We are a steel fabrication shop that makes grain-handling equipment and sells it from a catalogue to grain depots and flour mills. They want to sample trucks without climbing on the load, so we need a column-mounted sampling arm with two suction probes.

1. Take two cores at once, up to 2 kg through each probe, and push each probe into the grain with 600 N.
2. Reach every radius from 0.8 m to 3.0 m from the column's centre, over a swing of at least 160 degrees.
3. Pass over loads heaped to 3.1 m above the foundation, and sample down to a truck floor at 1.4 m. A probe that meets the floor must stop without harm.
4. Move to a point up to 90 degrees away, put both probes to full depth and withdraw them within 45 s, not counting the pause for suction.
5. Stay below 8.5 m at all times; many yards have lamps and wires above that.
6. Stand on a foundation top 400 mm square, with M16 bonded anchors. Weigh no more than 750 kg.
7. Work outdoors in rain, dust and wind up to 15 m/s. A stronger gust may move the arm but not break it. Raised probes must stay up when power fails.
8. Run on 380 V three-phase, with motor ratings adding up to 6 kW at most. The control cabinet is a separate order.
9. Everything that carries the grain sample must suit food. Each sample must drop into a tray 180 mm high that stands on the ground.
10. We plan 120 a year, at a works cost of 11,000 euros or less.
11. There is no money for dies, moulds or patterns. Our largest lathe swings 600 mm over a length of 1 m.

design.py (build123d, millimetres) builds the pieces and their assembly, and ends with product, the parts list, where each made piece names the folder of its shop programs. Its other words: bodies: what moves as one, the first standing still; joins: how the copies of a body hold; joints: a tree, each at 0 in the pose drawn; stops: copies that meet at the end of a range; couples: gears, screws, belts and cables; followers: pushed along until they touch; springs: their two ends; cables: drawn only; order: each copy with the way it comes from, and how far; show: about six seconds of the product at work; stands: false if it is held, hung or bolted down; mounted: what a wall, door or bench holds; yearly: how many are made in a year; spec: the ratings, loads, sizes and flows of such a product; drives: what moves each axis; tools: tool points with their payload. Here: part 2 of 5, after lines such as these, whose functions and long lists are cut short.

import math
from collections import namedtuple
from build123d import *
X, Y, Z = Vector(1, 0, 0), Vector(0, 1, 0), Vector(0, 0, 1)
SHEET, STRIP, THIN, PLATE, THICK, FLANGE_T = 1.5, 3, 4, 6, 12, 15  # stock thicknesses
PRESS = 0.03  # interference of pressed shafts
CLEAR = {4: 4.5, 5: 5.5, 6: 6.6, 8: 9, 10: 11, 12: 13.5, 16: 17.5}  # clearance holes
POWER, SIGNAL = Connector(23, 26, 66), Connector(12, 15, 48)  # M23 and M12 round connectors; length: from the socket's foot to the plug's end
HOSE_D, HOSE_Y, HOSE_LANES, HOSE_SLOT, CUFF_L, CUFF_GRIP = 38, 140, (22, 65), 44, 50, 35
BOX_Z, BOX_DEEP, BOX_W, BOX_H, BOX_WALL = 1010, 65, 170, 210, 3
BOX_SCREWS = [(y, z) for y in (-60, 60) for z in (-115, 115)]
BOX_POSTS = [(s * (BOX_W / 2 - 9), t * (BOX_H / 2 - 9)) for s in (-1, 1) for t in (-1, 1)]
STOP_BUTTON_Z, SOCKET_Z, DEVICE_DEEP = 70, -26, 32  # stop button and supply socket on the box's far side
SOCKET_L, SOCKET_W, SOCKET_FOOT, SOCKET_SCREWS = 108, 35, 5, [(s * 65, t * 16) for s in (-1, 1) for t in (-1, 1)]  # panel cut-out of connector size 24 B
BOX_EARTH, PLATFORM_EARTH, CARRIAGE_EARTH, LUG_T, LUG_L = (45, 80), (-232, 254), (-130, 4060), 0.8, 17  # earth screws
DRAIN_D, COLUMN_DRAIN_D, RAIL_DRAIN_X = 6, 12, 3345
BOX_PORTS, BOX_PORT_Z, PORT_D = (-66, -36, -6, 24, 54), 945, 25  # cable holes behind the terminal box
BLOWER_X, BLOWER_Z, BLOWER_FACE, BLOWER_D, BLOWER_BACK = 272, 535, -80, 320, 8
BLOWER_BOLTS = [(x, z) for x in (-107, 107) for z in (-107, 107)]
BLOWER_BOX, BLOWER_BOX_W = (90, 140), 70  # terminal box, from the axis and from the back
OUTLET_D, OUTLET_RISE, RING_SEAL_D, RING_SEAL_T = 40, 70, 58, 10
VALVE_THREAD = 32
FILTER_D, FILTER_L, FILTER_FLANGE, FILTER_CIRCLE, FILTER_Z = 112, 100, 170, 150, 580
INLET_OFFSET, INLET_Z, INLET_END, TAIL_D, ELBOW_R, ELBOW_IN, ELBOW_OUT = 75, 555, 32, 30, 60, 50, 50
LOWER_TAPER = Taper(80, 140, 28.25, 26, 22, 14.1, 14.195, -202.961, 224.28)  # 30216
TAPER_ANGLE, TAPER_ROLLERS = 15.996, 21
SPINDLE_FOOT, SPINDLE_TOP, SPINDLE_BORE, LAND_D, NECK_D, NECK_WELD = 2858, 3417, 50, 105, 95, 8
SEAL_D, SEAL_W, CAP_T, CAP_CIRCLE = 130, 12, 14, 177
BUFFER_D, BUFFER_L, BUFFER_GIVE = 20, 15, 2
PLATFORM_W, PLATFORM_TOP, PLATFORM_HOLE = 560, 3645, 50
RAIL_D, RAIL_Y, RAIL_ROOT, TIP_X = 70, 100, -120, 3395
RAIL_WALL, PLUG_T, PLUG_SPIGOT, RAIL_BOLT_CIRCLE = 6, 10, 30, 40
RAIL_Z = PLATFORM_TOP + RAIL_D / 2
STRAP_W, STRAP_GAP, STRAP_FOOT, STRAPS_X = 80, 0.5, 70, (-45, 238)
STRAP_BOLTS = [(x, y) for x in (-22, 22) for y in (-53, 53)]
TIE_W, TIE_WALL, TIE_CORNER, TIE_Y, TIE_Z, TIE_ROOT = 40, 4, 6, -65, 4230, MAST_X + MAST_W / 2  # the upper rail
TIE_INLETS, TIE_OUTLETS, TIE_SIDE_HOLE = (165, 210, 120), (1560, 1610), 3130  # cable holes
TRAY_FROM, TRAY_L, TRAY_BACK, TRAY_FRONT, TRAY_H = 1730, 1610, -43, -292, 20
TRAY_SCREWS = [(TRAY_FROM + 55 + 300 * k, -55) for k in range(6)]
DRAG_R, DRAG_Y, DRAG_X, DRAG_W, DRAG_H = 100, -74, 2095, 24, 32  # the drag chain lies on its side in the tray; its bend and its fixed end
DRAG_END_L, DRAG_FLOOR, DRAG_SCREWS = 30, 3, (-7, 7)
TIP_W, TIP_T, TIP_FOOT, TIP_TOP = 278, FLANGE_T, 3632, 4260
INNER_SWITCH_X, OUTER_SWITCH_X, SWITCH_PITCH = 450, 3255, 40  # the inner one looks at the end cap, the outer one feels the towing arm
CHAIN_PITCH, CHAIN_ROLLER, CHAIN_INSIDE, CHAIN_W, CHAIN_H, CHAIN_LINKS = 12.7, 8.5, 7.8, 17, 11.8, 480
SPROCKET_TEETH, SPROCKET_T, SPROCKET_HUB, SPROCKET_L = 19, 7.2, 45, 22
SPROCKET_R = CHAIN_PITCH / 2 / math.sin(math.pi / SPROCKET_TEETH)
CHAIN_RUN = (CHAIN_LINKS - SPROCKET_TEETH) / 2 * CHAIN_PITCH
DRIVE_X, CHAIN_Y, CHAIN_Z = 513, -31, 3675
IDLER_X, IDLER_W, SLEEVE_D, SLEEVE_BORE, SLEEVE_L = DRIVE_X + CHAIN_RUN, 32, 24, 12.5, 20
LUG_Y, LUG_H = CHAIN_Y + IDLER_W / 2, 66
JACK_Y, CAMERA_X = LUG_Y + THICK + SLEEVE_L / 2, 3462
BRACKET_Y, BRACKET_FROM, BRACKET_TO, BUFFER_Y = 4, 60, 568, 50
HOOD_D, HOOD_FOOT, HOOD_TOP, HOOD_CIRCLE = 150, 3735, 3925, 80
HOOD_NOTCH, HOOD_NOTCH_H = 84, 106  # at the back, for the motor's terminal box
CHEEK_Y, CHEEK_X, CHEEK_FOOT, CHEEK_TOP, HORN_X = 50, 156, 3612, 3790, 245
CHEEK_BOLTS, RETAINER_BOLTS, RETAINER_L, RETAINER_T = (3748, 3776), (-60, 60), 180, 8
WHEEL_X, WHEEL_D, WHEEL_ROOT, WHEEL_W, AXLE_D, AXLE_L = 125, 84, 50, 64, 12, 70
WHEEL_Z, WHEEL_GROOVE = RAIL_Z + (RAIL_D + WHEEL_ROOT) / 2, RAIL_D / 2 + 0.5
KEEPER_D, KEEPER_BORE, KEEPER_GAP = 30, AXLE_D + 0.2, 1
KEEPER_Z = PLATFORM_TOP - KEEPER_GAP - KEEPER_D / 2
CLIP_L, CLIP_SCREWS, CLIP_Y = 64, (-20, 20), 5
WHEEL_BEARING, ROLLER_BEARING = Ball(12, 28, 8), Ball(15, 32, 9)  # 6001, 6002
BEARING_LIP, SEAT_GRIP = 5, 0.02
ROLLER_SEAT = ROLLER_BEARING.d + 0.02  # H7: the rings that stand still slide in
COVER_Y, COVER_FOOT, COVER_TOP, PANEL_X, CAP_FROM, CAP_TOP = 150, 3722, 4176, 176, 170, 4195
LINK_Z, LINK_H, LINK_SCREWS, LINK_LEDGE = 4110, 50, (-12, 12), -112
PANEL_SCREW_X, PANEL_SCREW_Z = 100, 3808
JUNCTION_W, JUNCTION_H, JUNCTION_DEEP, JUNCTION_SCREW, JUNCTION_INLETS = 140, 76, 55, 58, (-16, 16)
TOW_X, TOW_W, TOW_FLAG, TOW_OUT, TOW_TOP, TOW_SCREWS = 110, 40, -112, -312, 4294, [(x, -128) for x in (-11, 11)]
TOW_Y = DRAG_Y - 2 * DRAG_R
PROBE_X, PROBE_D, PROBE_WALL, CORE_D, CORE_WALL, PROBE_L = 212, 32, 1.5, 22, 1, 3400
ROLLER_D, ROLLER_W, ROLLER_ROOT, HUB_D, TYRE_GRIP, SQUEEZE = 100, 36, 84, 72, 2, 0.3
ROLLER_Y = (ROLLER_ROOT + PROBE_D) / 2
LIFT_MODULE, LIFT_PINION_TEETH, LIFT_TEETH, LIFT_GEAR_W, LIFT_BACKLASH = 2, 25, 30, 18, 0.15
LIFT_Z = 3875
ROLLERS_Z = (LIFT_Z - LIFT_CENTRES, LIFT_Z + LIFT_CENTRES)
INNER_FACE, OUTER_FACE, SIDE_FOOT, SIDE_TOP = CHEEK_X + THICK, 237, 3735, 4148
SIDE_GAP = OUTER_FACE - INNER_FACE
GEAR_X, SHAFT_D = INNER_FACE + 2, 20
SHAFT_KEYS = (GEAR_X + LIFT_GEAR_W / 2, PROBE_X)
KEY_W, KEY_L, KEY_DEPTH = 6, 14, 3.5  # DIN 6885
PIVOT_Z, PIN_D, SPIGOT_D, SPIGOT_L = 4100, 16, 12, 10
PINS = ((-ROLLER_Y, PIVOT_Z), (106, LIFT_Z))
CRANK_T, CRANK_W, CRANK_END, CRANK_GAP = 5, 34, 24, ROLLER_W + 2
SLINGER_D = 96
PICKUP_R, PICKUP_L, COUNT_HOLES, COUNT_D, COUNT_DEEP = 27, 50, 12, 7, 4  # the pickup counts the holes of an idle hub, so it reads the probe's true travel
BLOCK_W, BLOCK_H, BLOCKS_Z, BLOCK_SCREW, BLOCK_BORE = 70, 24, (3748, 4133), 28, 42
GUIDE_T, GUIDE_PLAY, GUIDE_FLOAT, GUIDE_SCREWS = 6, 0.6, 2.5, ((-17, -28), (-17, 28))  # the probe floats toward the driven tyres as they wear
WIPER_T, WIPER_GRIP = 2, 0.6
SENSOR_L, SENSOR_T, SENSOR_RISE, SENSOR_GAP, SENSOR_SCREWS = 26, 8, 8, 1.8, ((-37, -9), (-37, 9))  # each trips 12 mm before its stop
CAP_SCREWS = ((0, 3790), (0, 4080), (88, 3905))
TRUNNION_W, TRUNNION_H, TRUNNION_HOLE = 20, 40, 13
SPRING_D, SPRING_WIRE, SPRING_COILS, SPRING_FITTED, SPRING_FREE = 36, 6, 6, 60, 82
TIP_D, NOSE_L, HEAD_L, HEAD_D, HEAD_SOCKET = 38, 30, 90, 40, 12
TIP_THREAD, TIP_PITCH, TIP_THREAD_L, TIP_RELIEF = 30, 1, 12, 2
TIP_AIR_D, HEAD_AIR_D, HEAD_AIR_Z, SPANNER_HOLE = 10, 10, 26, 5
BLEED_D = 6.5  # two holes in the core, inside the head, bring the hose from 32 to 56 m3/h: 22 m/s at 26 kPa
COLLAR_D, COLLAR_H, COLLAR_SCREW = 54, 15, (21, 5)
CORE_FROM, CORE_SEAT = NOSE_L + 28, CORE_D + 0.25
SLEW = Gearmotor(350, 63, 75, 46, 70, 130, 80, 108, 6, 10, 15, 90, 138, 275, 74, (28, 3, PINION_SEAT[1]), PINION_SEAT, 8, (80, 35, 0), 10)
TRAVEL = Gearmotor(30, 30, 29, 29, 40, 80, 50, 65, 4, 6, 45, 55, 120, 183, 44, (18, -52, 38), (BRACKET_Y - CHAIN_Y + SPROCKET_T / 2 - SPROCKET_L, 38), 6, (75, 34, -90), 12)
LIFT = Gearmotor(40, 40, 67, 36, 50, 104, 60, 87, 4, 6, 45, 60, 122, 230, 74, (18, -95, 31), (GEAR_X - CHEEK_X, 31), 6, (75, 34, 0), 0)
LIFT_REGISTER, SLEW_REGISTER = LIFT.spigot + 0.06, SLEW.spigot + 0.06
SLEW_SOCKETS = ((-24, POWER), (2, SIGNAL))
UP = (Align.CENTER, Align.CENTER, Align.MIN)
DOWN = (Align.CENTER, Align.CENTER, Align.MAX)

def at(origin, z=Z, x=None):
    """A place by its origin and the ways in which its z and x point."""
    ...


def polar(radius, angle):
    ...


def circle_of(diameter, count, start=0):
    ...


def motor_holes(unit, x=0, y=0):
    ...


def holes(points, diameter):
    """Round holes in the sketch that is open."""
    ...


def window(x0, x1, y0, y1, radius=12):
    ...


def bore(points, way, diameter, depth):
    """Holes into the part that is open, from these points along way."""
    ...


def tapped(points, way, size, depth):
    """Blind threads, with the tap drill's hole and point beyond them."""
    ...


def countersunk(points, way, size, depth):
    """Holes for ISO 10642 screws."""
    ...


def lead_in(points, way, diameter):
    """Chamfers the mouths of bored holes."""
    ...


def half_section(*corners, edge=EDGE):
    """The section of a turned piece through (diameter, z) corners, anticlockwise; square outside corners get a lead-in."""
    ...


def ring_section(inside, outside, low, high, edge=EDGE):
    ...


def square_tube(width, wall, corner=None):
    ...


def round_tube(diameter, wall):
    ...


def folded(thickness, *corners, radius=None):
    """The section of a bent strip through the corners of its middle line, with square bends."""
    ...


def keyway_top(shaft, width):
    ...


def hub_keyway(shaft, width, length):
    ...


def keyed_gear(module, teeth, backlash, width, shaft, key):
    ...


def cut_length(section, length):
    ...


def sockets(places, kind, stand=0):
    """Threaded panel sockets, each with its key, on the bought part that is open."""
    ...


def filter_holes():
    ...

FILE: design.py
def make_rail_strap():
    """Its feet stand just clear of the platform, so the bolts draw it tight on the rail."""
    inner, outer, sole = RAIL_D / 2, RAIL_D / 2 + THIN, STRAP_GAP - RAIL_D / 2
    with BuildPart() as strap:
        with BuildSketch():
            Circle(outer)
            Circle(inner, mode=Mode.SUBTRACT)
            Rectangle(2 * outer, outer, align=(Align.CENTER, Align.MAX), mode=Mode.SUBTRACT)
            for side in (-1, 1):
                add(folded(THIN, (side * (inner + THIN / 2), 0), (side * (inner + THIN / 2), sole + THIN / 2), (side * STRAP_FOOT, sole + THIN / 2)))
        extrude(amount=STRAP_W)
        bore([(y, sole, STRAP_W / 2 + x) for x, y in STRAP_BOLTS], Y, CLEAR[10], THIN)
    return strap.part


def make_lower_rail():
    with BuildPart() as rail:
        extrude(round_tube(RAIL_D, RAIL_WALL), TIP_X - PLUG_T - RAIL_ROOT)
        bore([(0, -RAIL_D / 2, RAIL_DRAIN_X - RAIL_ROOT)], Y, DRAIN_D, RAIL_D / 2)
    return rail.part


def rail_holes(y=0, z=0):
    return [(y + a, z + b) for a, b in circle_of(RAIL_BOLT_CIRCLE, 4, 45)]


def make_rail_plug():
    """Four bolts keep its face shut under the 1700 N m at the jib's tip."""
    spigot = RAIL_D - 2 * RAIL_WALL - 0.5
    with BuildPart() as plug:
        revolve(half_section((0, -PLUG_SPIGOT), (spigot, -PLUG_SPIGOT), (spigot, 0), (RAIL_D, 0), (RAIL_D, PLUG_T), (0, PLUG_T), edge=1), Axis.Z)
        tapped([(x, y, PLUG_T) for x, y in rail_holes()], -Z, 12, 24)
    return plug.part


def tray_holes():
    return [*TRAY_SCREWS, *[(DRAG_X + x, DRAG_Y) for x in DRAG_SCREWS]]


def make_upper_rail():
    start, face = TIE_ROOT + THICK, TIE_W / 2
    with BuildPart() as rail:
        extrude(square_tube(TIE_W, TIE_WALL, TIE_CORNER), TIP_X - THICK - start)
        bore([(0, -face, RAIL_DRAIN_X - start)], Y, DRAIN_D, TIE_WALL)
        bore([(0, -face, x - start) for x in TIE_INLETS], Y, PORT_D, TIE_WALL)
        bore([(0, face, x - start) for x in TIE_OUTLETS], -Y, PORT_D, TIE_WALL)
        bore([(-face, 0, TIE_SIDE_HOLE - start)], X, PORT_D, TIE_WALL)
        bore([(y - TIE_Y, face, x - start) for x, y in tray_holes()], -Y, 4, TIE_WALL)
        bore([(0, -face, INNER_SWITCH_X + side * SWITCH_PITCH / 2 - start) for side in (-1, 1)], Y, 4, TIE_WALL)
        bore([(-face, 0, OUTER_SWITCH_X + side * SWITCH_PITCH / 2 - start) for side in (-1, 1)], X, 4, TIE_WALL)
    return rail.part


def make_upper_rail_end():
    with BuildPart() as end:
        with BuildSketch():
            RectangleRounded(TIE_W, TIE_W, TIE_CORNER)
            holes([(0, 0)], 12)
        extrude(amount=THICK)
    return end.part


def make_cable_tray():
    back, front = TRAY_BACK - SHEET / 2, TRAY_FRONT + SHEET / 2
    with BuildPart() as tray:
        extrude(folded(SHEET, (front, TRAY_H), (front, SHEET / 2), (back, SHEET / 2), (back, TRAY_H)), TRAY_L)
        bore([(y, 0, x - TRAY_FROM) for x, y in tray_holes()], Y, CLEAR[4], SHEET)
    return tray.part


def make_tip_plate():
    high, rail = TIP_TOP - TIP_FOOT, RAIL_Z - TIP_FOOT
    with BuildPart() as plate:
        with BuildSketch():
            Rectangle(TIP_W, high, align=(Align.CENTER, Align.MIN))
            for low, top in ((135, 325), (360, 545)):
                window(-105, 105, low, top, 30)
            window(CHAIN_Y - 12, CHAIN_Y + 12, -10, CHAIN_Z + 50 - TIP_FOOT, 6)  # the chain's way to its idler
            holes(rail_holes(-RAIL_Y, rail) + rail_holes(RAIL_Y, rail), CLEAR[12])
            holes([(TIE_Y, TIE_Z - TIP_FOOT)], CLEAR[12])
            holes([(JACK_Y, CHAIN_Z - TIP_FOOT)], 8)
            holes([(BUFFER_Y, rail)], 6)
        extrude(amount=TIP_T)
    return plate.part


def make_tip_rib():
    high = TIP_TOP - TIP_FOOT
    with BuildPart() as rib:
        with BuildSketch():
            with BuildLine():
                Polyline((32, high), (0, high), (0, 0), (82, 0))
                ThreePointArc((82, 0), (85, 320), (32, high))
            make_face()
        extrude(amount=PLATE)
    return rib.part


def make_idler_lug():
    root = TIP_X + TIP_T
    with BuildPart() as lug:
        with BuildSketch():
            Rectangle(70, LUG_H, align=(Align.MIN, Align.CENTER))
            fillet(vertices().group_by(Axis.X)[-1], 10)
            with Locations((IDLER_X - root + 4, 0)):
                SlotCenterToCenter(20, CLEAR[12], mode=Mode.SUBTRACT)
        extrude(amount=THICK)
        tapped([(CAMERA_X - root, -LUG_H / 2, THICK / 2)], Y, 8, 14)
    return lug.part


def make_tension_sleeve():
    with BuildPart() as sleeve:
        revolve(ring_section(SLEEVE_BORE, SLEEVE_D, 0, SLEEVE_L), Axis.Z)
    return sleeve.part


def make_travel_bracket():
    start, end, sole, edge = BRACKET_FROM - DRIVE_X, BRACKET_TO - DRIVE_X, PLATFORM_TOP - CHAIN_Z, PLATFORM_W / 2 - DRIVE_X
    with BuildPart() as bracket:
        with BuildSketch():
            Polygon((start, sole), (edge + 20, sole), (edge + 60, -42), (end, -42), (end, 42), (edge, 42), (start, sole + 30), align=None)
            holes([(0, 0)], TRAVEL.spigot + 0.5)
            holes(motor_holes(TRAVEL), CLEAR[6])
        extrude(amount=THICK)
    return bracket.part


def make_buffer_plate():
    with BuildPart() as plate:
        with BuildSketch():
            with Locations((BRACKET_Y - THICK - 4, 0)):
                Rectangle(74, 40, align=(Align.MIN, Align.CENTER))
            holes([(BUFFER_Y, 0)], 6)
        extrude(amount=THICK)
    return plate.part


def make_travel_hood():
    with BuildPart() as hood:
        extrude(round_tube(HOOD_D, SHEET), HOOD_TOP - HOOD_FOOT)
        Box(0.2, HOOD_D, HOOD_TOP - HOOD_FOOT, align=(Align.CENTER, Align.MIN, Align.MIN), mode=Mode.SUBTRACT)  # welded seam
        with BuildSketch():
            Polygon((0, 0), *[polar(HOOD_D, 90 + side * math.degrees(math.asin(HOOD_NOTCH / HOOD_D))) for side in (-1, 1)], align=None)
        extrude(amount=HOOD_NOTCH_H, mode=Mode.SUBTRACT)
    return hood.part


def make_travel_hood_top():
    with BuildPart() as top:
        with BuildSketch():
            Circle(HOOD_D / 2)
            holes(circle_of(HOOD_CIRCLE, 4, 45), CLEAR[6])
        extrude(amount=SHEET)
    return top.part


# ---------------------------------------------------------------- carriage

def make_cheek():
    high, rail = CHEEK_TOP - CHEEK_FOOT, RAIL_Z - CHEEK_FOOT
    half = [(CHEEK_X - 10, 0), (CHEEK_X + 20, rail - 20), (HORN_X, rail - 20), (HORN_X, rail + 20), (CHEEK_X, rail + 30), (CHEEK_X, high)]
    with BuildPart() as cheek:
        with BuildSketch():
            Polygon(*half, *[(-x, y) for x, y in half[::-1]], align=None)
            window(-90, 90, 50, high - 35, 20)
            holes([(side * WHEEL_X, WHEEL_Z - CHEEK_FOOT) for side in (-1, 1)], AXLE_D)
            holes([(side * WHEEL_X, KEEPER_Z - CHEEK_FOOT) for side in (-1, 1)], 10)
        extrude(amount=THICK)
        for side in (-1, 1):
            tapped([(side * CHEEK_X, z - CHEEK_FOOT, THICK / 2) for z in CHEEK_BOLTS], -side * X, 6, 15)
        tapped([(x, 0, THICK / 2) for x in RETAINER_BOLTS], Y, 6, 15)
    return cheek.part


def make_retainer():
    with BuildPart() as plate:
        with BuildSketch():
            RectangleRounded(RETAINER_L, 2 * (CHEEK_Y + THICK + 8), 8)
            holes([(x, side * (CHEEK_Y + THICK / 2)) for x in RETAINER_BOLTS for side in (-1, 1)], CLEAR[6])
            holes([(x, CLIP_Y) for x in CLIP_SCREWS], 6)
        extrude(amount=RETAINER_T)
    return plate.part


def make_chain_comb():
    """Five seats take the rollers of the chain's lower run."""
    seat = CHAIN_Z - SPROCKET_R - CHEEK_FOOT
    with BuildPart() as comb:
        with BuildSketch():
            Rectangle(5 * CHAIN_PITCH + 4, seat + 4, align=(Align.CENTER, Align.MIN))
            with Locations(*[(k * CHAIN_PITCH, seat + 5) for k in range(-2, 3)]):
                SlotCenterToCenter(10, CHAIN_ROLLER + 0.3, rotation=90, mode=Mode.SUBTRACT)
        extrude(amount=THIN)
    return comb.part


def make_chain_clip():
    """Keeps the chain down in the comb."""
    top, web = CHAIN_Z - SPROCKET_R + CHAIN_H / 2 + 1 - CHEEK_FOOT + STRIP / 2, CHAIN_Y + 16
    with BuildPart() as clip:
        extrude(folded(STRIP, (CHAIN_Y - 10, top), (web, top), (web, STRIP / 2), (CLIP_Y + 12, STRIP / 2)), CLIP_L)
        bore([(CLIP_Y, 0, CLIP_L / 2 + x) for x in CLIP_SCREWS], Y, CLEAR[6], STRIP)
    return clip.part


def bearing_hub(outside, width, bearing, grip):
    web, seat, deep = bearing.d - BEARING_LIP, bearing.d - grip, bearing.width
    return half_section((seat, 0), (outside, 0), (outside, width), (seat, width), (seat, width - deep), (web, width - deep), (web, deep), (seat, deep))


def make_wheel():
    with BuildPart() as wheel:
        revolve(bearing_hub(WHEEL_D, WHEEL_W, WHEEL_BEARING, 0.08), Axis.Z)
        with Locations((0, 0, WHEEL_W / 2)):
            Torus(WHEEL_ROOT / 2 + WHEEL_GROOVE, WHEEL_GROOVE, mode=Mode.SUBTRACT)
    return wheel.part


def make_keeper_roller():
    with BuildPart() as roller:
        revolve(ring_section(KEEPER_BORE, KEEPER_D, 0, AXLE_L - 1), Axis.Z)
    return roller.part


def block_holes():
    return [(side * BLOCK_SCREW, z - LIFT_Z) for z in BLOCKS_Z for side in (-1, 1)]


def roller_seats():
    return [(ROLLER_Y, z - LIFT_Z) for z in ROLLERS_Z]


def pin_holes():
    return [(y, z - LIFT_Z) for y, z in PINS]


def make_inner_side_plate():
    """Carries the gearmotor and both bearing seats, so that one set-up fixes the gears' centres."""
    wide, tongue, link = COVER_Y - SHEET, CHEEK_Y + THICK + 4, LINK_Z - LINK_H / 2 - 1
    half = [(tongue, SIDE_FOOT), (tongue, CHEEK_TOP), (wide, CHEEK_TOP), (wide, link), (wide - PLATE, link), (wide - PLATE, SIDE_TOP)]
    with BuildPart() as plate:
        with BuildSketch():
            Polygon(*[(y, z - LIFT_Z) for y, z in half], *[(-y, z - LIFT_Z) for y, z in half[::-1]], align=None)
            window(-118, -12, -55, 112)
            window(12, 112, 100, 232)
            window(-112, -12, 132, 195)
            holes([(ROLLER_Y, 0)], LIFT_REGISTER)
            holes(motor_holes(LIFT, ROLLER_Y) + block_holes(), CLEAR[6])
            holes(roller_seats(), ROLLER_BEARING.d - BEARING_LIP)
            holes(pin_holes(), SPIGOT_D)
            holes([(side * (CHEEK_Y + THICK / 2), z - LIFT_Z) for side in (-1, 1) for z in CHEEK_BOLTS], CLEAR[6])
            holes([(CARRIAGE_EARTH[0], CARRIAGE_EARTH[1] - LIFT_Z)], 6)
        extrude(amount=THICK)
        bore([(x, y, THICK) for x, y in roller_seats()], -Z, ROLLER_SEAT, ROLLER_BEARING.width)
        lead_in([(x, y, THICK) for x, y in roller_seats()], -Z, ROLLER_SEAT)
        lead_in([(x, y, THICK) for x, y in pin_holes()], -Z, SPIGOT_D)
        for side in (-1, 1):
            tapped([(side * (wide - PLATE), LINK_Z + z - LIFT_Z, THICK / 2) for z in LINK_SCREWS], -side * X, 6, 16)
            tapped([(side * wide, PANEL_SCREW_Z - LIFT_Z, THICK / 2)], -side * X, 6, 12)
    return plate.part


def make_outer_side_plate():
    corners = [(-40, SIDE_FOOT), (55, SIDE_FOOT), (124, 3840), (124, 3910), (42, 4060), (42, SIDE_TOP), (-42, SIDE_TOP), (-78, PIVOT_Z + 15), (-78, PIVOT_Z - 20), (-40, PIVOT_Z - 60)]
    with BuildPart() as plate:
        with BuildSketch():
            Polygon(*[(y, z - LIFT_Z) for y, z in corners], align=None)
            window(-18, 18, -55, 170)
            holes(roller_seats(), ROLLER_BEARING.d - BEARING_LIP)
            holes(pin_holes(), SPIGOT_D)
            holes([(y, z - LIFT_Z) for y, z in CAP_SCREWS], 6)
        extrude(amount=THICK)
        bore([(x, y, 0) for x, y in roller_seats()], Z, ROLLER_SEAT, ROLLER_BEARING.width)
        lead_in([(x, y, 0) for x, y in roller_seats()], Z, ROLLER_SEAT)
        lead_in([(x, y, 0) for x, y in pin_holes()], Z, SPIGOT_D)
        countersunk([(x, y, THICK) for x, y in block_holes()], -Z, 6, THICK)
    return plate.part


def guide_outline():
    with BuildSketch() as outline:
        with Locations((INNER_FACE - PROBE_X + 0.5, 0)):
            RectangleRounded(SIDE_GAP - 1, BLOCK_W, 4, align=(Align.MIN, Align.CENTER))
        holes([*SENSOR_SCREWS, *GUIDE_SCREWS], CLEAR[4])
    return outline.sketch


def make_guide_block():
    """Spaces the side plates; the lower one is turned over, and also anchors the pull rod."""
    inner, outer = INNER_FACE - PROBE_X, OUTER_FACE - PROBE_X
    with BuildPart() as block:
        with BuildSketch():
            with Locations((inner, 0)):
                Rectangle(SIDE_GAP, BLOCK_W, align=(Align.MIN, Align.CENTER))
            holes([(0, 0)], BLOCK_BORE)
        extrude(amount=BLOCK_H)
        lead_in([(0, 0, BLOCK_H)], -Z, BLOCK_BORE)
        for x, way in ((inner, X), (outer, -X)):
            tapped([(x, side * BLOCK_SCREW, BLOCK_H / 2) for side in (-1, 1)], way, 6, 10)
        tapped([(x, y, BLOCK_H) for x, y in (*SENSOR_SCREWS, *GUIDE_SCREWS)], -Z, 4, 12)
        bore([(0, BLOCK_W / 2, BLOCK_H / 2)], -Y, 10, BLOCK_W / 2)
    return block.part


def make_guide_plate():
    """Holds the probe along the jib and leaves it to the rollers across it. It takes the knock of tip or collar."""
    with BuildPart() as plate:
        with BuildSketch():
            add(guide_outline())
            SlotOverall(PROBE_D + 2 * GUIDE_FLOAT, PROBE_D + GUIDE_PLAY, rotation=90, mode=Mode.SUBTRACT)
        extrude(amount=GUIDE_T)
    return plate.part


def make_wiper():
    """Strips dust and rain off the probe before it meets the tyres."""
    with BuildPart() as wiper:
        with BuildSketch():
            add(guide_outline())
            holes([(0, 0)], PROBE_D - WIPER_GRIP)
        extrude(amount=WIPER_T)
    return wiper.part


def make_pivot_pin():
    """Pressed into the inner plate; its far spigot locates the outer plate."""
    collar, tight, easy, run = PROBE_X - CRANK_GAP / 2 - CRANK_T - 1.8 - INNER_FACE, SPIGOT_D + PRESS, SPIGOT_D - 0.05, PIN_D - 0.06
    with BuildPart() as pin:
        revolve(half_section((0, -SPIGOT_L), (tight, -SPIGOT_L), (tight, 0), (22, 0), (22, collar), (run, collar), (run, SIDE_GAP - 0.1), (easy, SIDE_GAP - 0.1),
                             (easy, SIDE_GAP + SPIGOT_L), (0, SIDE_GAP + SPIGOT_L)), Axis.Z)
    return pin.part


def make_cross_link():
    """An angle under the cover's roof; the front one carries junction box and towing arm."""
    web, ledge = SHEET + PLATE / 2 - COVER_Y, COVER_TOP - SHEET - PLATE / 2 - LINK_Z
    with BuildPart() as link:
        extrude(folded(PLATE, (web, -LINK_H / 2), (web, ledge), (LINK_LEDGE, ledge)), PANEL_X, both=True)
        face = lambda places: [(SHEET - COVER_Y, z, x) for x, z in places]
        bore(face([(x, 0) for x in JUNCTION_INLETS]), X, PORT_D, PLATE)
        bore(face([(side * PANEL_SCREW_X, 0) for side in (-1, 1)]), X, 6, PLATE)
        countersunk(face([(side * JUNCTION_SCREW, 0) for side in (-1, 1)] + [(side * (CHEEK_X + THICK / 2), z) for side in (-1, 1) for z in LINK_SCREWS]), X, 6, PLATE)
        bore([(y, ledge + PLATE / 2, TOW_X + x) for x, y in TOW_SCREWS], -Y, 6, PLATE)
    return link.part


def make_crank_arm():
    lower, upper, end = [z - PIVOT_Z for z in (*ROLLERS_Z, BLOCKS_Z[0])]
    with BuildPart() as arm:
        with BuildSketch():
            Polygon((CRANK_W / 2, 0), (-CRANK_W / 2, 0), (-CRANK_W / 2, lower), (-CRANK_END / 2, end + 20), (-CRANK_END / 2, end), (CRANK_END / 2, end), (CRANK_END / 2, end + 20),
                    (CRANK_W / 2, lower), align=None)
            Circle(CRANK_W / 2)
            with Locations((0, end)):
                Circle(CRANK_END / 2)
            holes([(0, 0)], PIN_D + 2)
            holes([(0, lower), (0, upper), (0, end)], 8.4)
            holes([(0, upper - PICKUP_R)], SIGNAL.thread)
        extrude(amount=CRANK_T)
    return arm.part


def make_trunnion():
    with BuildPart() as trunnion:
        Box(TRUNNION_W, TRUNNION_H, CRANK_GAP, align=UP)
        bore([(0, 0, 0)], Z, 8, CRANK_GAP)
        bore([(-TRUNNION_W / 2, 0, CRANK_GAP / 2)], X, TRUNNION_HOLE, TRUNNION_W)
    return trunnion.part


def make_idle_axle():
    with BuildPart() as axle:
        revolve(ring_section(8, ROLLER_BEARING.bore - 0.01, 0, CRANK_GAP), Axis.Z)
    return axle.part


def count_holes():
    return circle_of(2 * PICKUP_R, COUNT_HOLES, 180 / COUNT_HOLES)


def make_idle_hub():
    """Knurled for its tyre; the rim is drawn plain"""
    with BuildPart() as hub:
        revolve(bearing_hub(HUB_D, ROLLER_W, ROLLER_BEARING, SEAT_GRIP), Axis.Z)
        bore([(x, y, 0) for x, y in count_holes()], Z, COUNT_D, COUNT_DEEP)
        with Locations(*[(x, y, COUNT_DEEP) for x, y in count_holes()]):
            Cone(COUNT_D / 2, 0, 0.3 * COUNT_D, align=UP, mode=Mode.SUBTRACT)
    return hub.part


def make_drive_hub():
    """Knurled for its tyre; the rim is drawn plain"""
    with BuildPart() as hub:
        revolve(ring_section(SHAFT_D, HUB_D, 0, ROLLER_W), Axis.Z)
        hub_keyway(SHAFT_D, KEY_W, ROLLER_W)
    return hub.part


def make_tyre():
    """Polyurethane of 95 Shore A, stretched onto its hub and squeezed by the probe."""
    with BuildPart() as tyre:
        revolve(ring_section(HUB_D - TYRE_GRIP, ROLLER_D, 0, ROLLER_W), Axis.Z)
        with Locations((0, 0, ROLLER_W / 2)):
            Torus(ROLLER_Y + SQUEEZE, PROBE_D / 2, mode=Mode.SUBTRACT)
    return tyre.part


def make_slinger():
    """Keeps the gears' grease from tyre and probe."""
    return cut_length(round_tube(SLINGER_D, (SLINGER_D - SHAFT_D - 0.3) / 2), SHEET)


def make_roller_shaft():
    journal, seat, end = ROLLER_BEARING.bore + 0.01, SHAFT_D + PRESS, ROLLER_BEARING.width
    low, high, far = GEAR_X + LIFT_GEAR_W - INNER_FACE, PROBE_X - ROLLER_W / 2 - SHEET - INNER_FACE, SIDE_GAP - 0.3
    with BuildPart() as shaft:
        revolve(half_section((0, -end), (journal, -end), (journal, 0), (seat, 0), (seat, low), (26, low), (26, high), (seat, high), (seat, far), (journal, far),
                             (journal, far + end), (0, far + end)), Axis.Z)
        with BuildSketch(Plane.YZ.offset(SHAFT_D / 2 - KEY_DEPTH)):
            with Locations(*[(0, x - INNER_FACE) for x in SHAFT_KEYS]):
                SlotOverall(KEY_L, KEY_W, rotation=90)
        extrude(amount=KEY_W, mode=Mode.SUBTRACT)
    return shaft.part


def make_roller_gear():
    return keyed_gear(LIFT_MODULE, LIFT_TEETH, LIFT_BACKLASH, LIFT_GEAR_W, SHAFT_D, KEY_W)


def make_lift_pinion():
    return keyed_gear(LIFT_MODULE, LIFT_PINION_TEETH, LIFT_BACKLASH, LIFT_GEAR_W, LIFT.shaft[0], LIFT.key)


def make_pinch_spring():
    return cut_length(round_tube(SPRING_D, SPRING_WIRE), SPRING_FITTED)


def panel_holes():
    return [(side * x, z) for side in (-1, 1) for x, z in ((PANEL_SCREW_X, LINK_Z), (CHEEK_X + THICK / 2, PANEL_SCREW_Z))]


def cover_panel(front):
    """The roofs of front and back meet over the middle."""
    face, roof = SHEET / 2 - COVER_Y, COVER_TOP - COVER_FOOT - SHEET / 2
    with BuildPart() as panel:
        extrude(folded(SHEET, (face, 0), (face, roof), (-0.3, roof)), PANEL_X, both=True)
        bore([(-COVER_Y, z - COVER_FOOT, x) for x, z in panel_holes()], X, CLEAR[6], SHEET)
        if front:
            bore([(-COVER_Y, LINK_Z - COVER_FOOT, x) for x in JUNCTION_INLETS], X, PORT_D, SHEET)
            bore([(y, roof + SHEET, TOW_X + x) for x, y in TOW_SCREWS], -Y, CLEAR[6], 2 * SHEET)
    return panel.part


def make_front_panel():
    return cover_panel(True)


def make_back_panel():
    return cover_panel(False)


def make_end_cap():
    """Stands proud of the panels over each lift unit. Its roof is slotted, so that it comes off with the probe in place."""
    deep, high, wide = OUTER_FACE + THICK - CAP_FROM, CAP_TOP - COVER_FOOT, COVER_Y + 0.3
    mid, short = SHEET / 2, high - 2 * SHEET - 0.5
    with BuildPart() as cap:
        with BuildSketch(Plane.XZ):
            add(folded(SHEET, (-wide - mid, -deep), (-wide - mid, mid), (wide + mid, mid), (wide + mid, -deep)))
        extrude(amount=-short)
        with BuildSketch(Plane.YZ):
            add(folded(SHEET, (short - 10, mid), (high - mid, mid), (high - mid, mid - deep), (COVER_TOP - COVER_FOOT + 2, mid - deep)))
        extrude(amount=wide - SHEET - 0.5, both=True)
        bore([(y, z - COVER_FOOT, 0) for y, z in CAP_SCREWS], Z, CLEAR[6], SHEET)
        bore([(0, high, PROBE_X - OUTER_FACE - THICK)], -Y, COLLAR_D + 6, SHEET)
        with Locations((0, high, PROBE_X - OUTER_FACE - THICK)):
            Box(PROBE_D + 4, high, deep, align=DOWN, mode=Mode.SUBTRACT)
    return cap.part


def make_towing_arm():
    """Reaches round the tray's lip to the drag chain; its heel is the outer limit switch's flag."""
    sole, top = THIN / 2, TOW_TOP - COVER_TOP + THIN / 2
    with BuildPart() as arm:
        extrude(folded(THIN, (TOW_FLAG, TIE_Z + 12 - COVER_TOP), (TOW_FLAG, sole), (TOW_OUT, sole), (TOW_OUT, top), (TOW_Y + DRAG_W / 2, top)), TOW_W / 2, both=True)
        bore([(y, 0, x) for x, y in TOW_SCREWS], Y, CLEAR[6], THIN)
        bore([(TOW_Y, top + THIN / 2, x) for x in DRAG_SCREWS], -Y, 4, THIN)
    return arm.part


# ---------------------------------------------------------------- probes

def make_probe_tube():
    with BuildPart() as tube:
        extrude(round_tube(PROBE_D, PROBE_WALL), PROBE_L - NOSE_L - HEAD_L + HEAD_SOCKET)
        bore([(0, 0, 0)], Z, TIP_THREAD, TIP_THREAD_L + 2)
    return tube.part


def make_probe_core():
    with BuildPart() as core:
        extrude(round_tube(CORE_D, CORE_WALL), PROBE_L - CORE_FROM)
        bore([(-CORE_D / 2, 0, PROBE_L - CORE_FROM - HEAD_L + HEAD_AIR_Z)], X, BLEED_D, CORE_D)
    return core.part


def make_probe_tip():
    """Screws into the tube and stops the probe at the lower guide. Air comes down between the tubes, turns in through the cross holes and lifts the grain up the core. Inside"""
    relief, neck, mouth, top = TIP_THREAD - 2 * TIP_PITCH, CORE_D + 2.4, CORE_D - 2 * CORE_WALL, CORE_FROM + 8
    with BuildPart() as tip:
        revolve(half_section((mouth, 0), (mouth + 1.2, 0), (TIP_D, 14), (TIP_D, NOSE_L), (relief, NOSE_L), (relief, NOSE_L + TIP_RELIEF), (TIP_THREAD, NOSE_L + TIP_RELIEF),
                             (TIP_THREAD, NOSE_L + TIP_THREAD_L - 1), (TIP_THREAD - 2, NOSE_L + TIP_THREAD_L), (neck, NOSE_L + TIP_THREAD_L), (neck, top),
                             (CORE_D + 0.2, top), (CORE_D + 0.2, CORE_FROM), (mouth, CORE_FROM), edge=0), Axis.Z)
        for way in (X, Y):
            bore([way * -PROBE_D / 2 + Z * (CORE_FROM - 8)], way, TIP_AIR_D, PROBE_D)
        bore([(TIP_D / 2, 0, NOSE_L - 6)], -X, SPANNER_HOLE, 4)  # for a hook spanner
    return tip.part


def make_probe_head():
    """Holds both tubes, lets air into the gap between them, and ends in a tail for 30 mm hose."""
    socket, gap, core = PROBE_D + 0.2, PROBE_D - 2 * PROBE_WALL, CORE_SEAT
    with BuildPart() as head:
        revolve(half_section((socket, 0), (HEAD_D, 0), (HEAD_D, 50), (TAIL_D, 50), (TAIL_D, HEAD_L - 5), (TAIL_D - 2, HEAD_L), (core, HEAD_L), (core, 40), (gap, 40),
                             (gap, HEAD_SOCKET), (socket, HEAD_SOCKET)), Axis.Z)
        for way in (X, Y):
            bore([way * -HEAD_D / 2 + Z * HEAD_AIR_Z], way, HEAD_AIR_D, HEAD_D)
    return head.part


# ---------------------------------------------------------------- bought: fasteners

SPANNER = {4: 7, 6: 10, 8: 13, 10: 16, 12: 18, 16: 24}
SOCKET = {4: 3, 6: 5, 8: 6, 10: 8, 12: 10}


def hexagon(across, height, z=0):
    """A hexagon with its corners turned off, added to the part that is open."""
    corner = across / math.sqrt(3)
    ease = (corner - across / 2) * 0.8
    with BuildPart(mode=Mode.PRIVATE) as prism:
        with BuildSketch(Plane.XY.offset(z)):
            RegularPolygon(corner, 6)
        extrude(amount=height)
        revolve(half_section((0, z), (across - 0.2, z), (2 * corner + 0.2, z + ease), (2 * corner + 0.2, z + height - ease), (across - 0.2, z + height), (0, z + height)), Axis.Z, mode=Mode.INTERSECT)
    add(prism.part)


def shank(size, length):
    revolve(half_section((0, -length), (size - 1.2, -length), (size, 0.6 - length), (size, 0), (0, 0), edge=0), Axis.Z)


def key_socket(across, top, depth):
    with BuildSketch(Plane.XY.offset(top), mode=Mode.PRIVATE) as socket:
        RegularPolygon(across / 2, 6, major_radius=False)
    extrude(socket.sketch, -depth, mode=Mode.SUBTRACT)


def make_hex_bolt(size, length):
    with BuildPart() as bolt:
        shank(size, length)
        hexagon(SPANNER[size], {8: 5.3, 10: 6.4, 12: 7.5, 16: 10}[size])
    return bolt.part


def make_cap_screw(size, length):
    with BuildPart() as screw:
        shank(size, length)
        Cylinder({4: 7, 6: 10, 8: 13, 10: 16, 12: 18}[size] / 2, size, align=UP)
        chamfer(screw.edges().group_by(Axis.Z)[-1], size / 12)
        key_socket(SOCKET[size], size, 0.55 * size)
    return screw.part


def make_button_screw(size, length):
    head, high = {4: 7.6, 6: 10.5, 8: 14}[size], 0.55 * size
    with BuildPart() as screw:
        shank(size, length)
        Cylinder(head / 2, high, align=UP)
        fillet(screw.edges().group_by(Axis.Z)[-1], 0.8 * high)
        key_socket({4: 2.5, 6: 4, 8: 5}[size], high, 0.6 * high)
    return screw.part


def make_countersunk_screw(size, length):
    with BuildPart() as screw:
        shank(size, length)
        Cone(size / 2, 1.12 * size, 0.62 * size, align=DOWN)
        key_socket(4, 0, 2.5)
    return screw.part


def make_threaded_rod(size, length):
    with BuildPart() as rod:
        shank(size, length)
    return rod.part


def make_nut(size, locking=False):
    high = {4: 3.2, 8: 6.8, 10: 8.4, 12: 10.8, 16: 14.8}[size]
    with BuildPart() as nut:
        hexagon(SPANNER[size], high)
        if locking:
            Cylinder(0.46 * SPANNER[size], high + max(0.3 * size, 1.8), align=UP)
        Hole(size / 2)
    return nut.part


def make_washer(inside, outside, thickness):
    return cut_length(round_tube(outside, (outside - inside) / 2), thickness)


def make_shoulder_screw(shoulder, length):
    """ISO 7379"""
    size, thread_l, head, high = {8: (6, 11, 13, 5.5), 12: (10, 16, 18, 9)}[shoulder]
    with BuildPart() as screw:
        shank(size, length + thread_l)
        Cylinder(shoulder / 2 - 0.01, length, align=DOWN)
        Cylinder(head / 2, high, align=UP)
        key_socket(shoulder / 2, high, 0.55 * high)
    return screw.part


def make_wing_screw(length):
    """DIN 316, M6"""
    with BuildPart() as screw:
        shank(6, length)
        Cone(6.5, 5.5, 8, align=UP)
        with BuildSketch(Plane.XZ):
            Polygon((-4, 2), (4, 2), (14, 7.5), (8, 14), (3, 8), (-3, 8), (-8, 14), (-14, 7.5), align=None)
            with Locations((-11, 11.5), (11, 11.5)):
                Circle(5.5)
        extrude(amount=1.5, both=True)
    return screw.part


def make_key():
    with BuildPart() as key:
        with BuildSketch():
            SlotOverall(KEY_L, KEY_W)
        extrude(amount=KEY_W)
    return key.part


def make_spindle_nut():
    with BuildPart() as nut:
        revolve(ring_section(LOWER_TAPER.bore, 105, -15, 0, edge=1), Axis.Z)
        with PolarLocations(52.5, 4):
            Box(7, 8, 40, mode=Mode.SUBTRACT)
    return nut.part


def make_probe_collar():
    """Slit; its screw draws it shut on the tube."""
    x, seat = COLLAR_SCREW
    with BuildPart() as collar:
        revolve(ring_section(PROBE_D, COLLAR_D, 0, COLLAR_H), Axis.Z)
        Box(COLLAR_D, 2, COLLAR_H, align=(Align.MIN, Align.CENTER, Align.MIN), mode=Mode.SUBTRACT)
        bore([(x, seat, COLLAR_H / 2)], Y, 10.5, COLLAR_D)
        bore([(x, 0, COLLAR_H / 2)], Y, CLEAR[6], seat)
        bore([(x, 0, COLLAR_H / 2)], -Y, 6, COLLAR_D)
    return collar.part


# ---------------------------------------------------------------- bought: bearings and seals

def make_ball_inner(size):
    with BuildPart() as ring:
        revolve(ring_section(size.bore, size.bore + 0.32 * (size.d - size.bore), 0, size.width, edge=0.3), Axis.Z)
    return ring.part


def make_ball_outer(size):
    """Balls, cage and seals are drawn as one with it"""
    land = 0.32 * (size.d - size.bore)
    inside, rim = size.bore + land + 0.1, size.d - land
    with BuildPart() as ring:
        revolve(half_section((inside, 0.3), (rim, 0.3), (rim, 0), (size.d, 0), (size.d, size.width), (rim, size.width), (rim, size.width - 0.3), (inside, size.width - 0.3), edge=0.3), Axis.Z)
    return ring.part


def make_taper_cup(size):
    slope = math.tan(math.radians(TAPER_ANGLE))
    with BuildPart() as cup:
        Cylinder(size.d / 2, size.cup, align=UP)
        fillet(cup.edges().filter_by(GeomType.CIRCLE).sort_by(Axis.Z)[0], 2)
        Cone(0.04 - size.apex * slope, 0.04 + (size.cup - size.apex) * slope, size.cup, align=UP, mode=Mode.SUBTRACT)
    return cup.part


def make_taper_cone(size):
    """Rollers and cage are drawn as one with it"""
    half, long = math.radians(TAPER_ANGLE - size.lean), 0.68 * size.cone
    low, high = size.width - 0.87 * size.cone, size.width - 0.19 * size.cone
    r_low, r_high = [(z - size.apex) * math.tan(math.radians(size.lean) - half) + 0.05 for z in (low, high)]
    cage, flare, sheet = (size.bore + size.d) / 4 + 0.2 * size.roller, 0.41 * size.cone * math.tan(math.radians(size.lean)), 0.12 * size.roller
    with BuildPart() as cone:
        with Locations((0, 0, (low + high) / 2)):
            Cone(cage - flare, cage + flare, 0.82 * size.cone)
            Cone(cage - flare - sheet, cage + flare - sheet, 0.82 * size.cone, mode=Mode.SUBTRACT)
        with Locations(*[Rot(0, 0, 360 * k / TAPER_ROLLERS) * Pos(0, 0, size.apex) * Rot(0, size.lean, 0) * Pos(0, 0, size.reach) for k in range(TAPER_ROLLERS)]):
            Cone((size.reach - long / 2) * math.tan(half), (size.reach + long / 2) * math.tan(half), long)
        with BuildSketch(Plane.XZ):
            Polygon((size.bore / 2, size.width - size.cone), (r_low + sheet, size.width - size.cone), (r_low + sheet, low), (r_low, low), (r_high, high),
                    (r_high + 0.35 * size.roller, high), (r_high + 0.35 * size.roller, size.width), (size.bore / 2, size.width), align=None)
        revolve(axis=Axis.Z)
        fillet(cone.edges().filter_by(GeomType.CIRCLE).group_by(Axis.Z)[-1].sort_by(SortBy.RADIUS)[0], 2.5)
    return cone.part


def make_shaft_seal():
    with BuildPart() as seal:
        revolve(half_section((LAND_D, 2), (LAND_D + 5, 0), (LAND_D + 5, SEAL_W - 3), (SEAL_D - 4, SEAL_W - 3), (SEAL_D - 4, 0), (SEAL_D, 0), (SEAL_D, SEAL_W),
                             (LAND_D + 2, SEAL_W), (LAND_D, 4), edge=0), Axis.Z)
    return seal.part


def make_pivot_bush():
    with BuildPart() as bush:
        revolve(half_section((PIN_D, -1), (24, -1), (24, 0), (PIN_D + 2, 0), (PIN_D + 2, CRANK_T), (PIN_D, CRANK_T), edge=0), Axis.Z)
    return bush.part


def make_grease_nipple():
    with BuildPart() as nipple:
        shank(6, 6)
        hexagon(7, 3)
        revolve(half_section((0, 3), (4.5, 3), (4.5, 6), (6.5, 7.5), (4, 10.5), (0, 10.5), edge=0), Axis.Z)
    return nipple.part

def make_buffer():
    with BuildPart() as buffer:
        shank(6, 10)
        Cylinder(BUFFER_D / 2, BUFFER_L, align=UP)
        fillet(buffer.edges().group_by(Axis.Z)[-1], 2)
    return buffer.part


# ---------------------------------------------------------------- bought: gearmotors
# The output shaft is z and the mounting face z = 0; worm and motor lie along +y.

def worm_radius(unit):
    return 0.27 * unit.offset


def on_worm(unit, y):
    return at((-unit.offset, y, -unit.depth), Y)


def on_motor(unit, s):
    return on_worm(unit, unit.reach + s)


def stack(unit):
    """Where the laminations begin and end, from the motor's flange."""
    return 42, unit.length - unit.tail - 24


def make_reducer_case(unit):
    size, start, end = unit.shaft
    barrel = 2 * worm_radius(unit) + 24
    with BuildPart() as case:
        with Locations((0, 0, -unit.depth)):
            Cylinder(unit.wheel, 2 * unit.half)
        Cylinder(unit.spigot / 2 + 3, unit.depth, align=DOWN)
        Cylinder(unit.flange / 2, 14, align=DOWN)
        Cylinder(unit.spigot / 2, 3, align=UP)
        with Locations(on_worm(unit, -unit.wheel)):
            Box(barrel, barrel, unit.wheel + unit.reach, align=UP)
        with Locations(on_motor(unit, 0)):
            Cylinder(0.375 * unit.d, 10, align=DOWN)
        with Locations((0, 0, -unit.depth)):
            Cylinder(unit.offset - worm_radius(unit) + 1, 24, mode=Mode.SUBTRACT)
        with Locations(on_worm(unit, 0)):
            Cylinder(worm_radius(unit) + 1, 42, mode=Mode.SUBTRACT)
        bore([on_worm(unit, 6 - unit.wheel).position], Y, 12.08, unit.wheel + unit.reach)
        bore([(0, 0, min(start, end) - 1)], Z, size + 6.08, abs(end - start) + 2)
        bore([(x, y, 0) for x, y in motor_holes(unit)], -Z, unit.thread, 14)
    return case.part


def make_reducer_output(unit):
    """Worm wheel, shaft and key. Of the slew reducer only the second stage is drawn"""
    size, start, end = unit.shaft
    shoulder = unit.seat[0]
    with BuildPart() as output:
        with Locations((0, 0, (start + shoulder) / 2)):
            Cylinder(size / 2 + 3, abs(shoulder - start))
        with Locations((0, 0, -unit.depth)):
            Cylinder(unit.offset - worm_radius(unit) - 0.5, 23.8)
        with Locations((0, 0, (shoulder + end) / 2)):
            Cylinder(size / 2, abs(end - shoulder))
            Box(keyway_top(size, unit.key) - 0.3, unit.key, abs(end - shoulder) - 3, align=(Align.MIN, Align.CENTER, Align.CENTER))
        if unit is SLEW:
            with Locations((0, 0, start + 0.5)):
                Cylinder(26, 3, align=UP)  # disc springs and nut of the torque limiter
            hexagon(36, 7, start + 3.5)
            Cylinder(size / 2, start + 4, align=UP)
        bore([(0, 0, end)], Z if end < start else -Z, unit.thread, 18)
    return output.part


def terminal_face(unit):
    """Middle of the motor's terminal box: out from the motor's axis, and along it."""
    return unit.d / 2 + unit.box[1] / 2, 30 + unit.box[0] / 2


def slew_sockets():
    return [(on_motor(SLEW, 30) * at((-terminal_face(SLEW)[0], z, 0), -Z), kind) for z, kind in SLEW_SOCKETS]


def make_motor_frame(unit):
    radius, rear = unit.d / 2, unit.length - unit.tail
    with BuildPart() as frame:
        with Locations(on_motor(unit, 0)):
            Cylinder(0.75 * radius, 20, align=UP)
        with Locations(on_motor(unit, 18)):
            Cylinder(0.96 * radius, 12, align=UP)
        with BuildSketch(Plane(on_motor(unit, 30))):
            Circle(0.88 * radius)
            with PolarLocations(0.9 * radius, 24):
                Rectangle(0.19 * radius, 2.5)
        extrude(amount=rear - 38)
        with Locations(on_motor(unit, rear - 8)):
            Cylinder(radius, unit.tail + 8, align=UP)  # cowl
        with Locations(on_motor(unit, terminal_face(unit)[1]) * Rot(0, 0, unit.box[2]) * Pos(-radius - unit.box[1], 0, 0)):
            Box(unit.box[1] + 0.2 * radius, unit.box[0], unit.box[0], align=(Align.MIN, Align.CENTER, Align.CENTER))
        bore([on_motor(unit, 28).position], Y, 0.8 * unit.d, rear - 36)
        bore([on_motor(unit, rear).position], Y, unit.d - 4, unit.tail - 2)
        bore([on_motor(unit, 0).position], Y, 12.08, rear)
        with Locations(on_motor(unit, unit.length)):
            with PolarLocations(0.62 * radius, 4):
                Box(0.4 * radius, 0.45 * radius, 6, mode=Mode.SUBTRACT)  # air grille
            if unit.canopy:
                with Locations(*circle_of(HOOD_CIRCLE, 4, 45)):
                    Cylinder(6, unit.canopy, align=UP)
                    Cylinder(3, 20, align=UP, mode=Mode.SUBTRACT)
        if unit is SLEW:
            for place, kind in slew_sockets():
                sockets([place], kind)
    return frame.part


def make_motor_stator(unit):
    start, end = stack(unit)
    with BuildPart() as stator:
        with Locations(on_motor(unit, (start + end) / 2)):
            Cylinder(0.4 * unit.d, end - start)
            Cylinder(0.35 * unit.d, end - start + 24)  # windings
            Cylinder(0.24 * unit.d + 0.4, unit.length, mode=Mode.SUBTRACT)
    return stator.part


def make_motor_rotor(unit):
    """With the worm and the fan."""
    start, end = stack(unit)
    with BuildPart() as rotor:
        with Locations(on_worm(unit, 7 - unit.wheel)):
            Cylinder(6, unit.wheel + unit.reach + unit.length - 15, align=UP)
        with Locations(on_worm(unit, 0)):
            Cylinder(worm_radius(unit), 41.8)
        with Locations(on_motor(unit, (start + end) / 2)):
            Cylinder(0.24 * unit.d, end - start)
        with Locations(on_motor(unit, unit.length - 33)):
            with PolarLocations(0, 3):
                Box(0.8 * unit.d, 2.5, 14)
    return rotor.part


def make_motor_brake(unit):
    with BuildPart() as brake:
        with Locations(on_motor(unit, unit.length - unit.tail)):
            Cylinder(0.35 * unit.d, 30, align=UP)
            Cylinder(6.2, 30, align=UP, mode=Mode.SUBTRACT)
    return brake.part


def make_motor_encoder(unit):
    with BuildPart() as encoder:
        with Locations(on_motor(unit, unit.length - 22)):
            Cylinder(19, 20, align=UP)
            Cylinder(6.2, 16, align=UP, mode=Mode.SUBTRACT)
    return encoder.part


# ---------------------------------------------------------------- bought: chain

def sprocket_outline():
    """A gap lies along +x."""
    seat = CHAIN_ROLLER / 2 + 0.1
    with BuildSketch() as outline:
        Circle(SPROCKET_R + 2.5)
        with PolarLocations(SPROCKET_R, SPROCKET_TEETH):
            Circle(seat, mode=Mode.SUBTRACT)
            Polygon((-1.5, -4), (4, -6), (4, 6), (-1.5, 4), align=None, mode=Mode.SUBTRACT)
    return outline.sketch


def make_drive_sprocket():
    with BuildPart() as sprocket:
        extrude(sprocket_outline(), SPROCKET_T / 2, both=True)
        with Locations((0, 0, SPROCKET_T / 2)):
            Cylinder(SPROCKET_HUB / 2, SPROCKET_L, align=DOWN)
        Hole(TRAVEL.shaft[0] / 2)
        Box(keyway_top(TRAVEL.shaft[0], TRAVEL.key), TRAVEL.key, 2 * SPROCKET_L, align=(Align.MIN, Align.CENTER, Align.CENTER), mode=Mode.SUBTRACT)
    return sprocket.part


def make_idler_sprocket():
    with BuildPart() as sprocket:
        extrude(sprocket_outline(), SPROCKET_T / 2, both=True)
        Cylinder(22, 12)
        Hole(10.04)
    return sprocket.part


def make_idler_race():
    end = IDLER_W / 2
    with BuildPart() as race:
        revolve(half_section((12.2, -end), (24, -end), (24, -6.1), (20, -6.1), (20, 6.1), (24, 6.1), (24, end), (12.2, end), edge=0), Axis.Z)
    return race.part


def make_chain():
    """The side plates of all links are drawn as two closed bands"""
    run, half = CHAIN_RUN / CHAIN_PITCH, CHAIN_LINKS // 2
    lower = [Vector(k * CHAIN_PITCH, -SPROCKET_R) if k < run else Vector(CHAIN_RUN, 0) + Vector(polar(SPROCKET_R, (k - run) * 360 / SPROCKET_TEETH - 90)) for k in range(half)]
    with BuildPart() as chain:
        with BuildSketch(Plane.XY.offset(CHAIN_INSIDE / 2), Plane.XY.offset(-CHAIN_W / 2)):
            with Locations((CHAIN_RUN / 2, 0)):
                SlotCenterToCenter(CHAIN_RUN, 2 * SPROCKET_R + CHAIN_H)
                SlotCenterToCenter(CHAIN_RUN, 2 * SPROCKET_R - CHAIN_H, mode=Mode.SUBTRACT)
        extrude(amount=(CHAIN_W - CHAIN_INSIDE) / 2)
        with Locations(*lower, *[Vector(CHAIN_RUN, 0) - p for p in lower]):
            Cylinder(CHAIN_ROLLER / 2, CHAIN_INSIDE)
    return chain.part


# ---------------------------------------------------------------- bought: air and electrics

def blower_socket():
    return at((BLOWER_BOX[0], BLOWER_BOX_W / 2, BLOWER_BOX[1]), Y)


def make_blower():
    """Its inlet is in the back flange, above the axis; the motor stands along +z."""
    with BuildPart() as blower:
        Cylinder(BLOWER_D / 2, BLOWER_BACK, align=UP)
        Cylinder(112, 78, align=UP)
        with Locations((0, 0, 52)):
            Torus(108, 34)  # side channels
        with Locations((0, 0, 78)):
            Cone(92, 80, 22, align=UP)
            with PolarLocations(91, 12, 15):
                Box(16, 4, 14, align=UP)  # ribs
        with BuildSketch(Plane.XY.offset(100)):
            Circle(70)
            with PolarLocations(73, 28):
                Rectangle(14, 3)
        extrude(amount=95)
        with Locations((0, 0, 195)):
            Cylinder(76, 65, align=UP)  # fan cowl
        fillet(blower.edges().group_by(Axis.Z)[-1], 14)
        with BuildSketch(Plane.XY.offset(260)):
            for radius in (54, 40, 26):
                Circle(radius)
                Circle(radius - 6, mode=Mode.SUBTRACT)
        extrude(amount=-3, mode=Mode.SUBTRACT)  # air grille
        with Locations((BLOWER_BOX[0], 0, BLOWER_BOX[1])):
            Box(50, BLOWER_BOX_W, BLOWER_BOX_W)  # terminal box
        sockets([blower_socket()], POWER)
        outlet = Vector(*polar(1, 25))
        with Locations(at(outlet * 110 + Z * 52, outlet, Z)):
            Cylinder(26, 58, align=UP)
        bore([Z * 52], outlet, 40, 170)
        bore([(0, OUTLET_RISE, 0)], Z, OUTLET_D, 70)
        bore([Z * 52], Y, 36, OUTLET_RISE)
        bore([(x, y, 0) for x, y in BLOWER_BOLTS], Z, CLEAR[8], BLOWER_BACK)
    return blower.part


def make_dust_filter():
    """Hangs from its flange, z = 0."""
    with BuildPart() as cartridge:
        revolve(half_section((0, -FILTER_L), (FILTER_D, -FILTER_L), (FILTER_D, 0), (FILTER_FLANGE, 0), (FILTER_FLANGE, THIN), (62, THIN), (62, 4 - FILTER_L), (0, 4 - FILTER_L), edge=0), Axis.Z)
        with Locations((0, 0, -FILTER_L / 2 - 2)):
            with PolarLocations(45, 12):
                Box(32, 3, FILTER_L - 16, mode=Mode.SUBTRACT)  # the pleats that let the air through
        bore([(x, y, 0) for x, y in filter_holes()], Z, CLEAR[6], THIN)
    return cartridge.part


def make_relief_valve():
    with BuildPart() as valve:
        Cylinder(VALVE_THREAD / 2, 12, align=DOWN)
        hexagon(41, 12)
        Cylinder(19, 50, align=UP)
        bore([(0, 0, -12)], Z, 24, 14)
        bore([(x, y, 50) for x, y in circle_of(22, 6)], -Z, 8, 10)
    return valve.part


def make_hose_clip():
    with BuildPart() as clip:
        extrude(round_tube(HOSE_D + 2, 1), 12)
        with Locations((HOSE_D / 2 + 4.5, 0, 6)):
            Box(8, 22, 12)
    return clip.part


def socket_holes():
    return [(-BOX_W / 2, SOCKET_Z + y, DEVICE_DEEP + z) for y, z in SOCKET_SCREWS]


def make_terminal_box():
    """Its back lies on z = 0, and y is up."""
    with BuildPart() as box:
        with BuildSketch():
            RectangleRounded(BOX_W, BOX_H, 8)
        extrude(amount=BOX_DEEP - BOX_WALL)
        with Locations((0, 0, BOX_WALL)):
            Box(BOX_W - 2 * BOX_WALL - 2, BOX_H - 2 * BOX_WALL - 2, BOX_DEEP, align=UP, mode=Mode.SUBTRACT)
        with BuildSketch():
            with Locations(*BOX_SCREWS):
                Rectangle(22, 22)
            holes(BOX_SCREWS, CLEAR[6])
        extrude(amount=THIN)
        bore([(-y, BOX_PORT_Z - BOX_Z, 0) for y in BOX_PORTS], Z, PORT_D, BOX_WALL)
        bore([(*BOX_EARTH, 0)], Z, CLEAR[6], BOX_WALL)
        bore([(-BOX_W / 2, STOP_BUTTON_Z, DEVICE_DEEP)], X, 22.3, BOX_WALL + 1)
        with Locations((-BOX_W / 2, SOCKET_Z, DEVICE_DEEP)):
            Box(2 * BOX_WALL + 2, SOCKET_L, SOCKET_W, mode=Mode.SUBTRACT)
        with Locations(*BOX_POSTS):
            Cylinder(7, BOX_DEEP - BOX_WALL, align=UP)
        bore([(x, y, BOX_DEEP - BOX_WALL) for x, y in BOX_POSTS], -Z, 4, 12)
        bore(socket_holes(), X, 4, 8)
    return box.part


def make_terminal_box_lid():
    with BuildPart() as lid:
        with BuildSketch(Plane.XY.offset(BOX_DEEP - BOX_WALL)):
            RectangleRounded(BOX_W, BOX_H, 8)
            holes(BOX_POSTS, CLEAR[4])
        extrude(amount=BOX_WALL)
    return lid.part


def make_terminal_row():
    with BuildPart() as row:
        with Locations((9, 30, BOX_WALL)):
            Box(135, 40, 56, align=UP)
            with Locations((0, 0, 56)):
                with GridLocations(3.5, 24, 36, 2):
                    Cylinder(1.2, 10, mode=Mode.SUBTRACT)
    return row.part


def make_emergency_stop():
    with BuildPart() as button:
        Cylinder(11, 47, align=DOWN)
        Cylinder(14.5, 11, align=UP)
        Cylinder(9, 22, align=UP)
        with Locations((0, 0, 20)):
            Cylinder(20, 19, align=UP)
        fillet(button.edges().group_by(Axis.Z)[-1], 7)
    return button.part
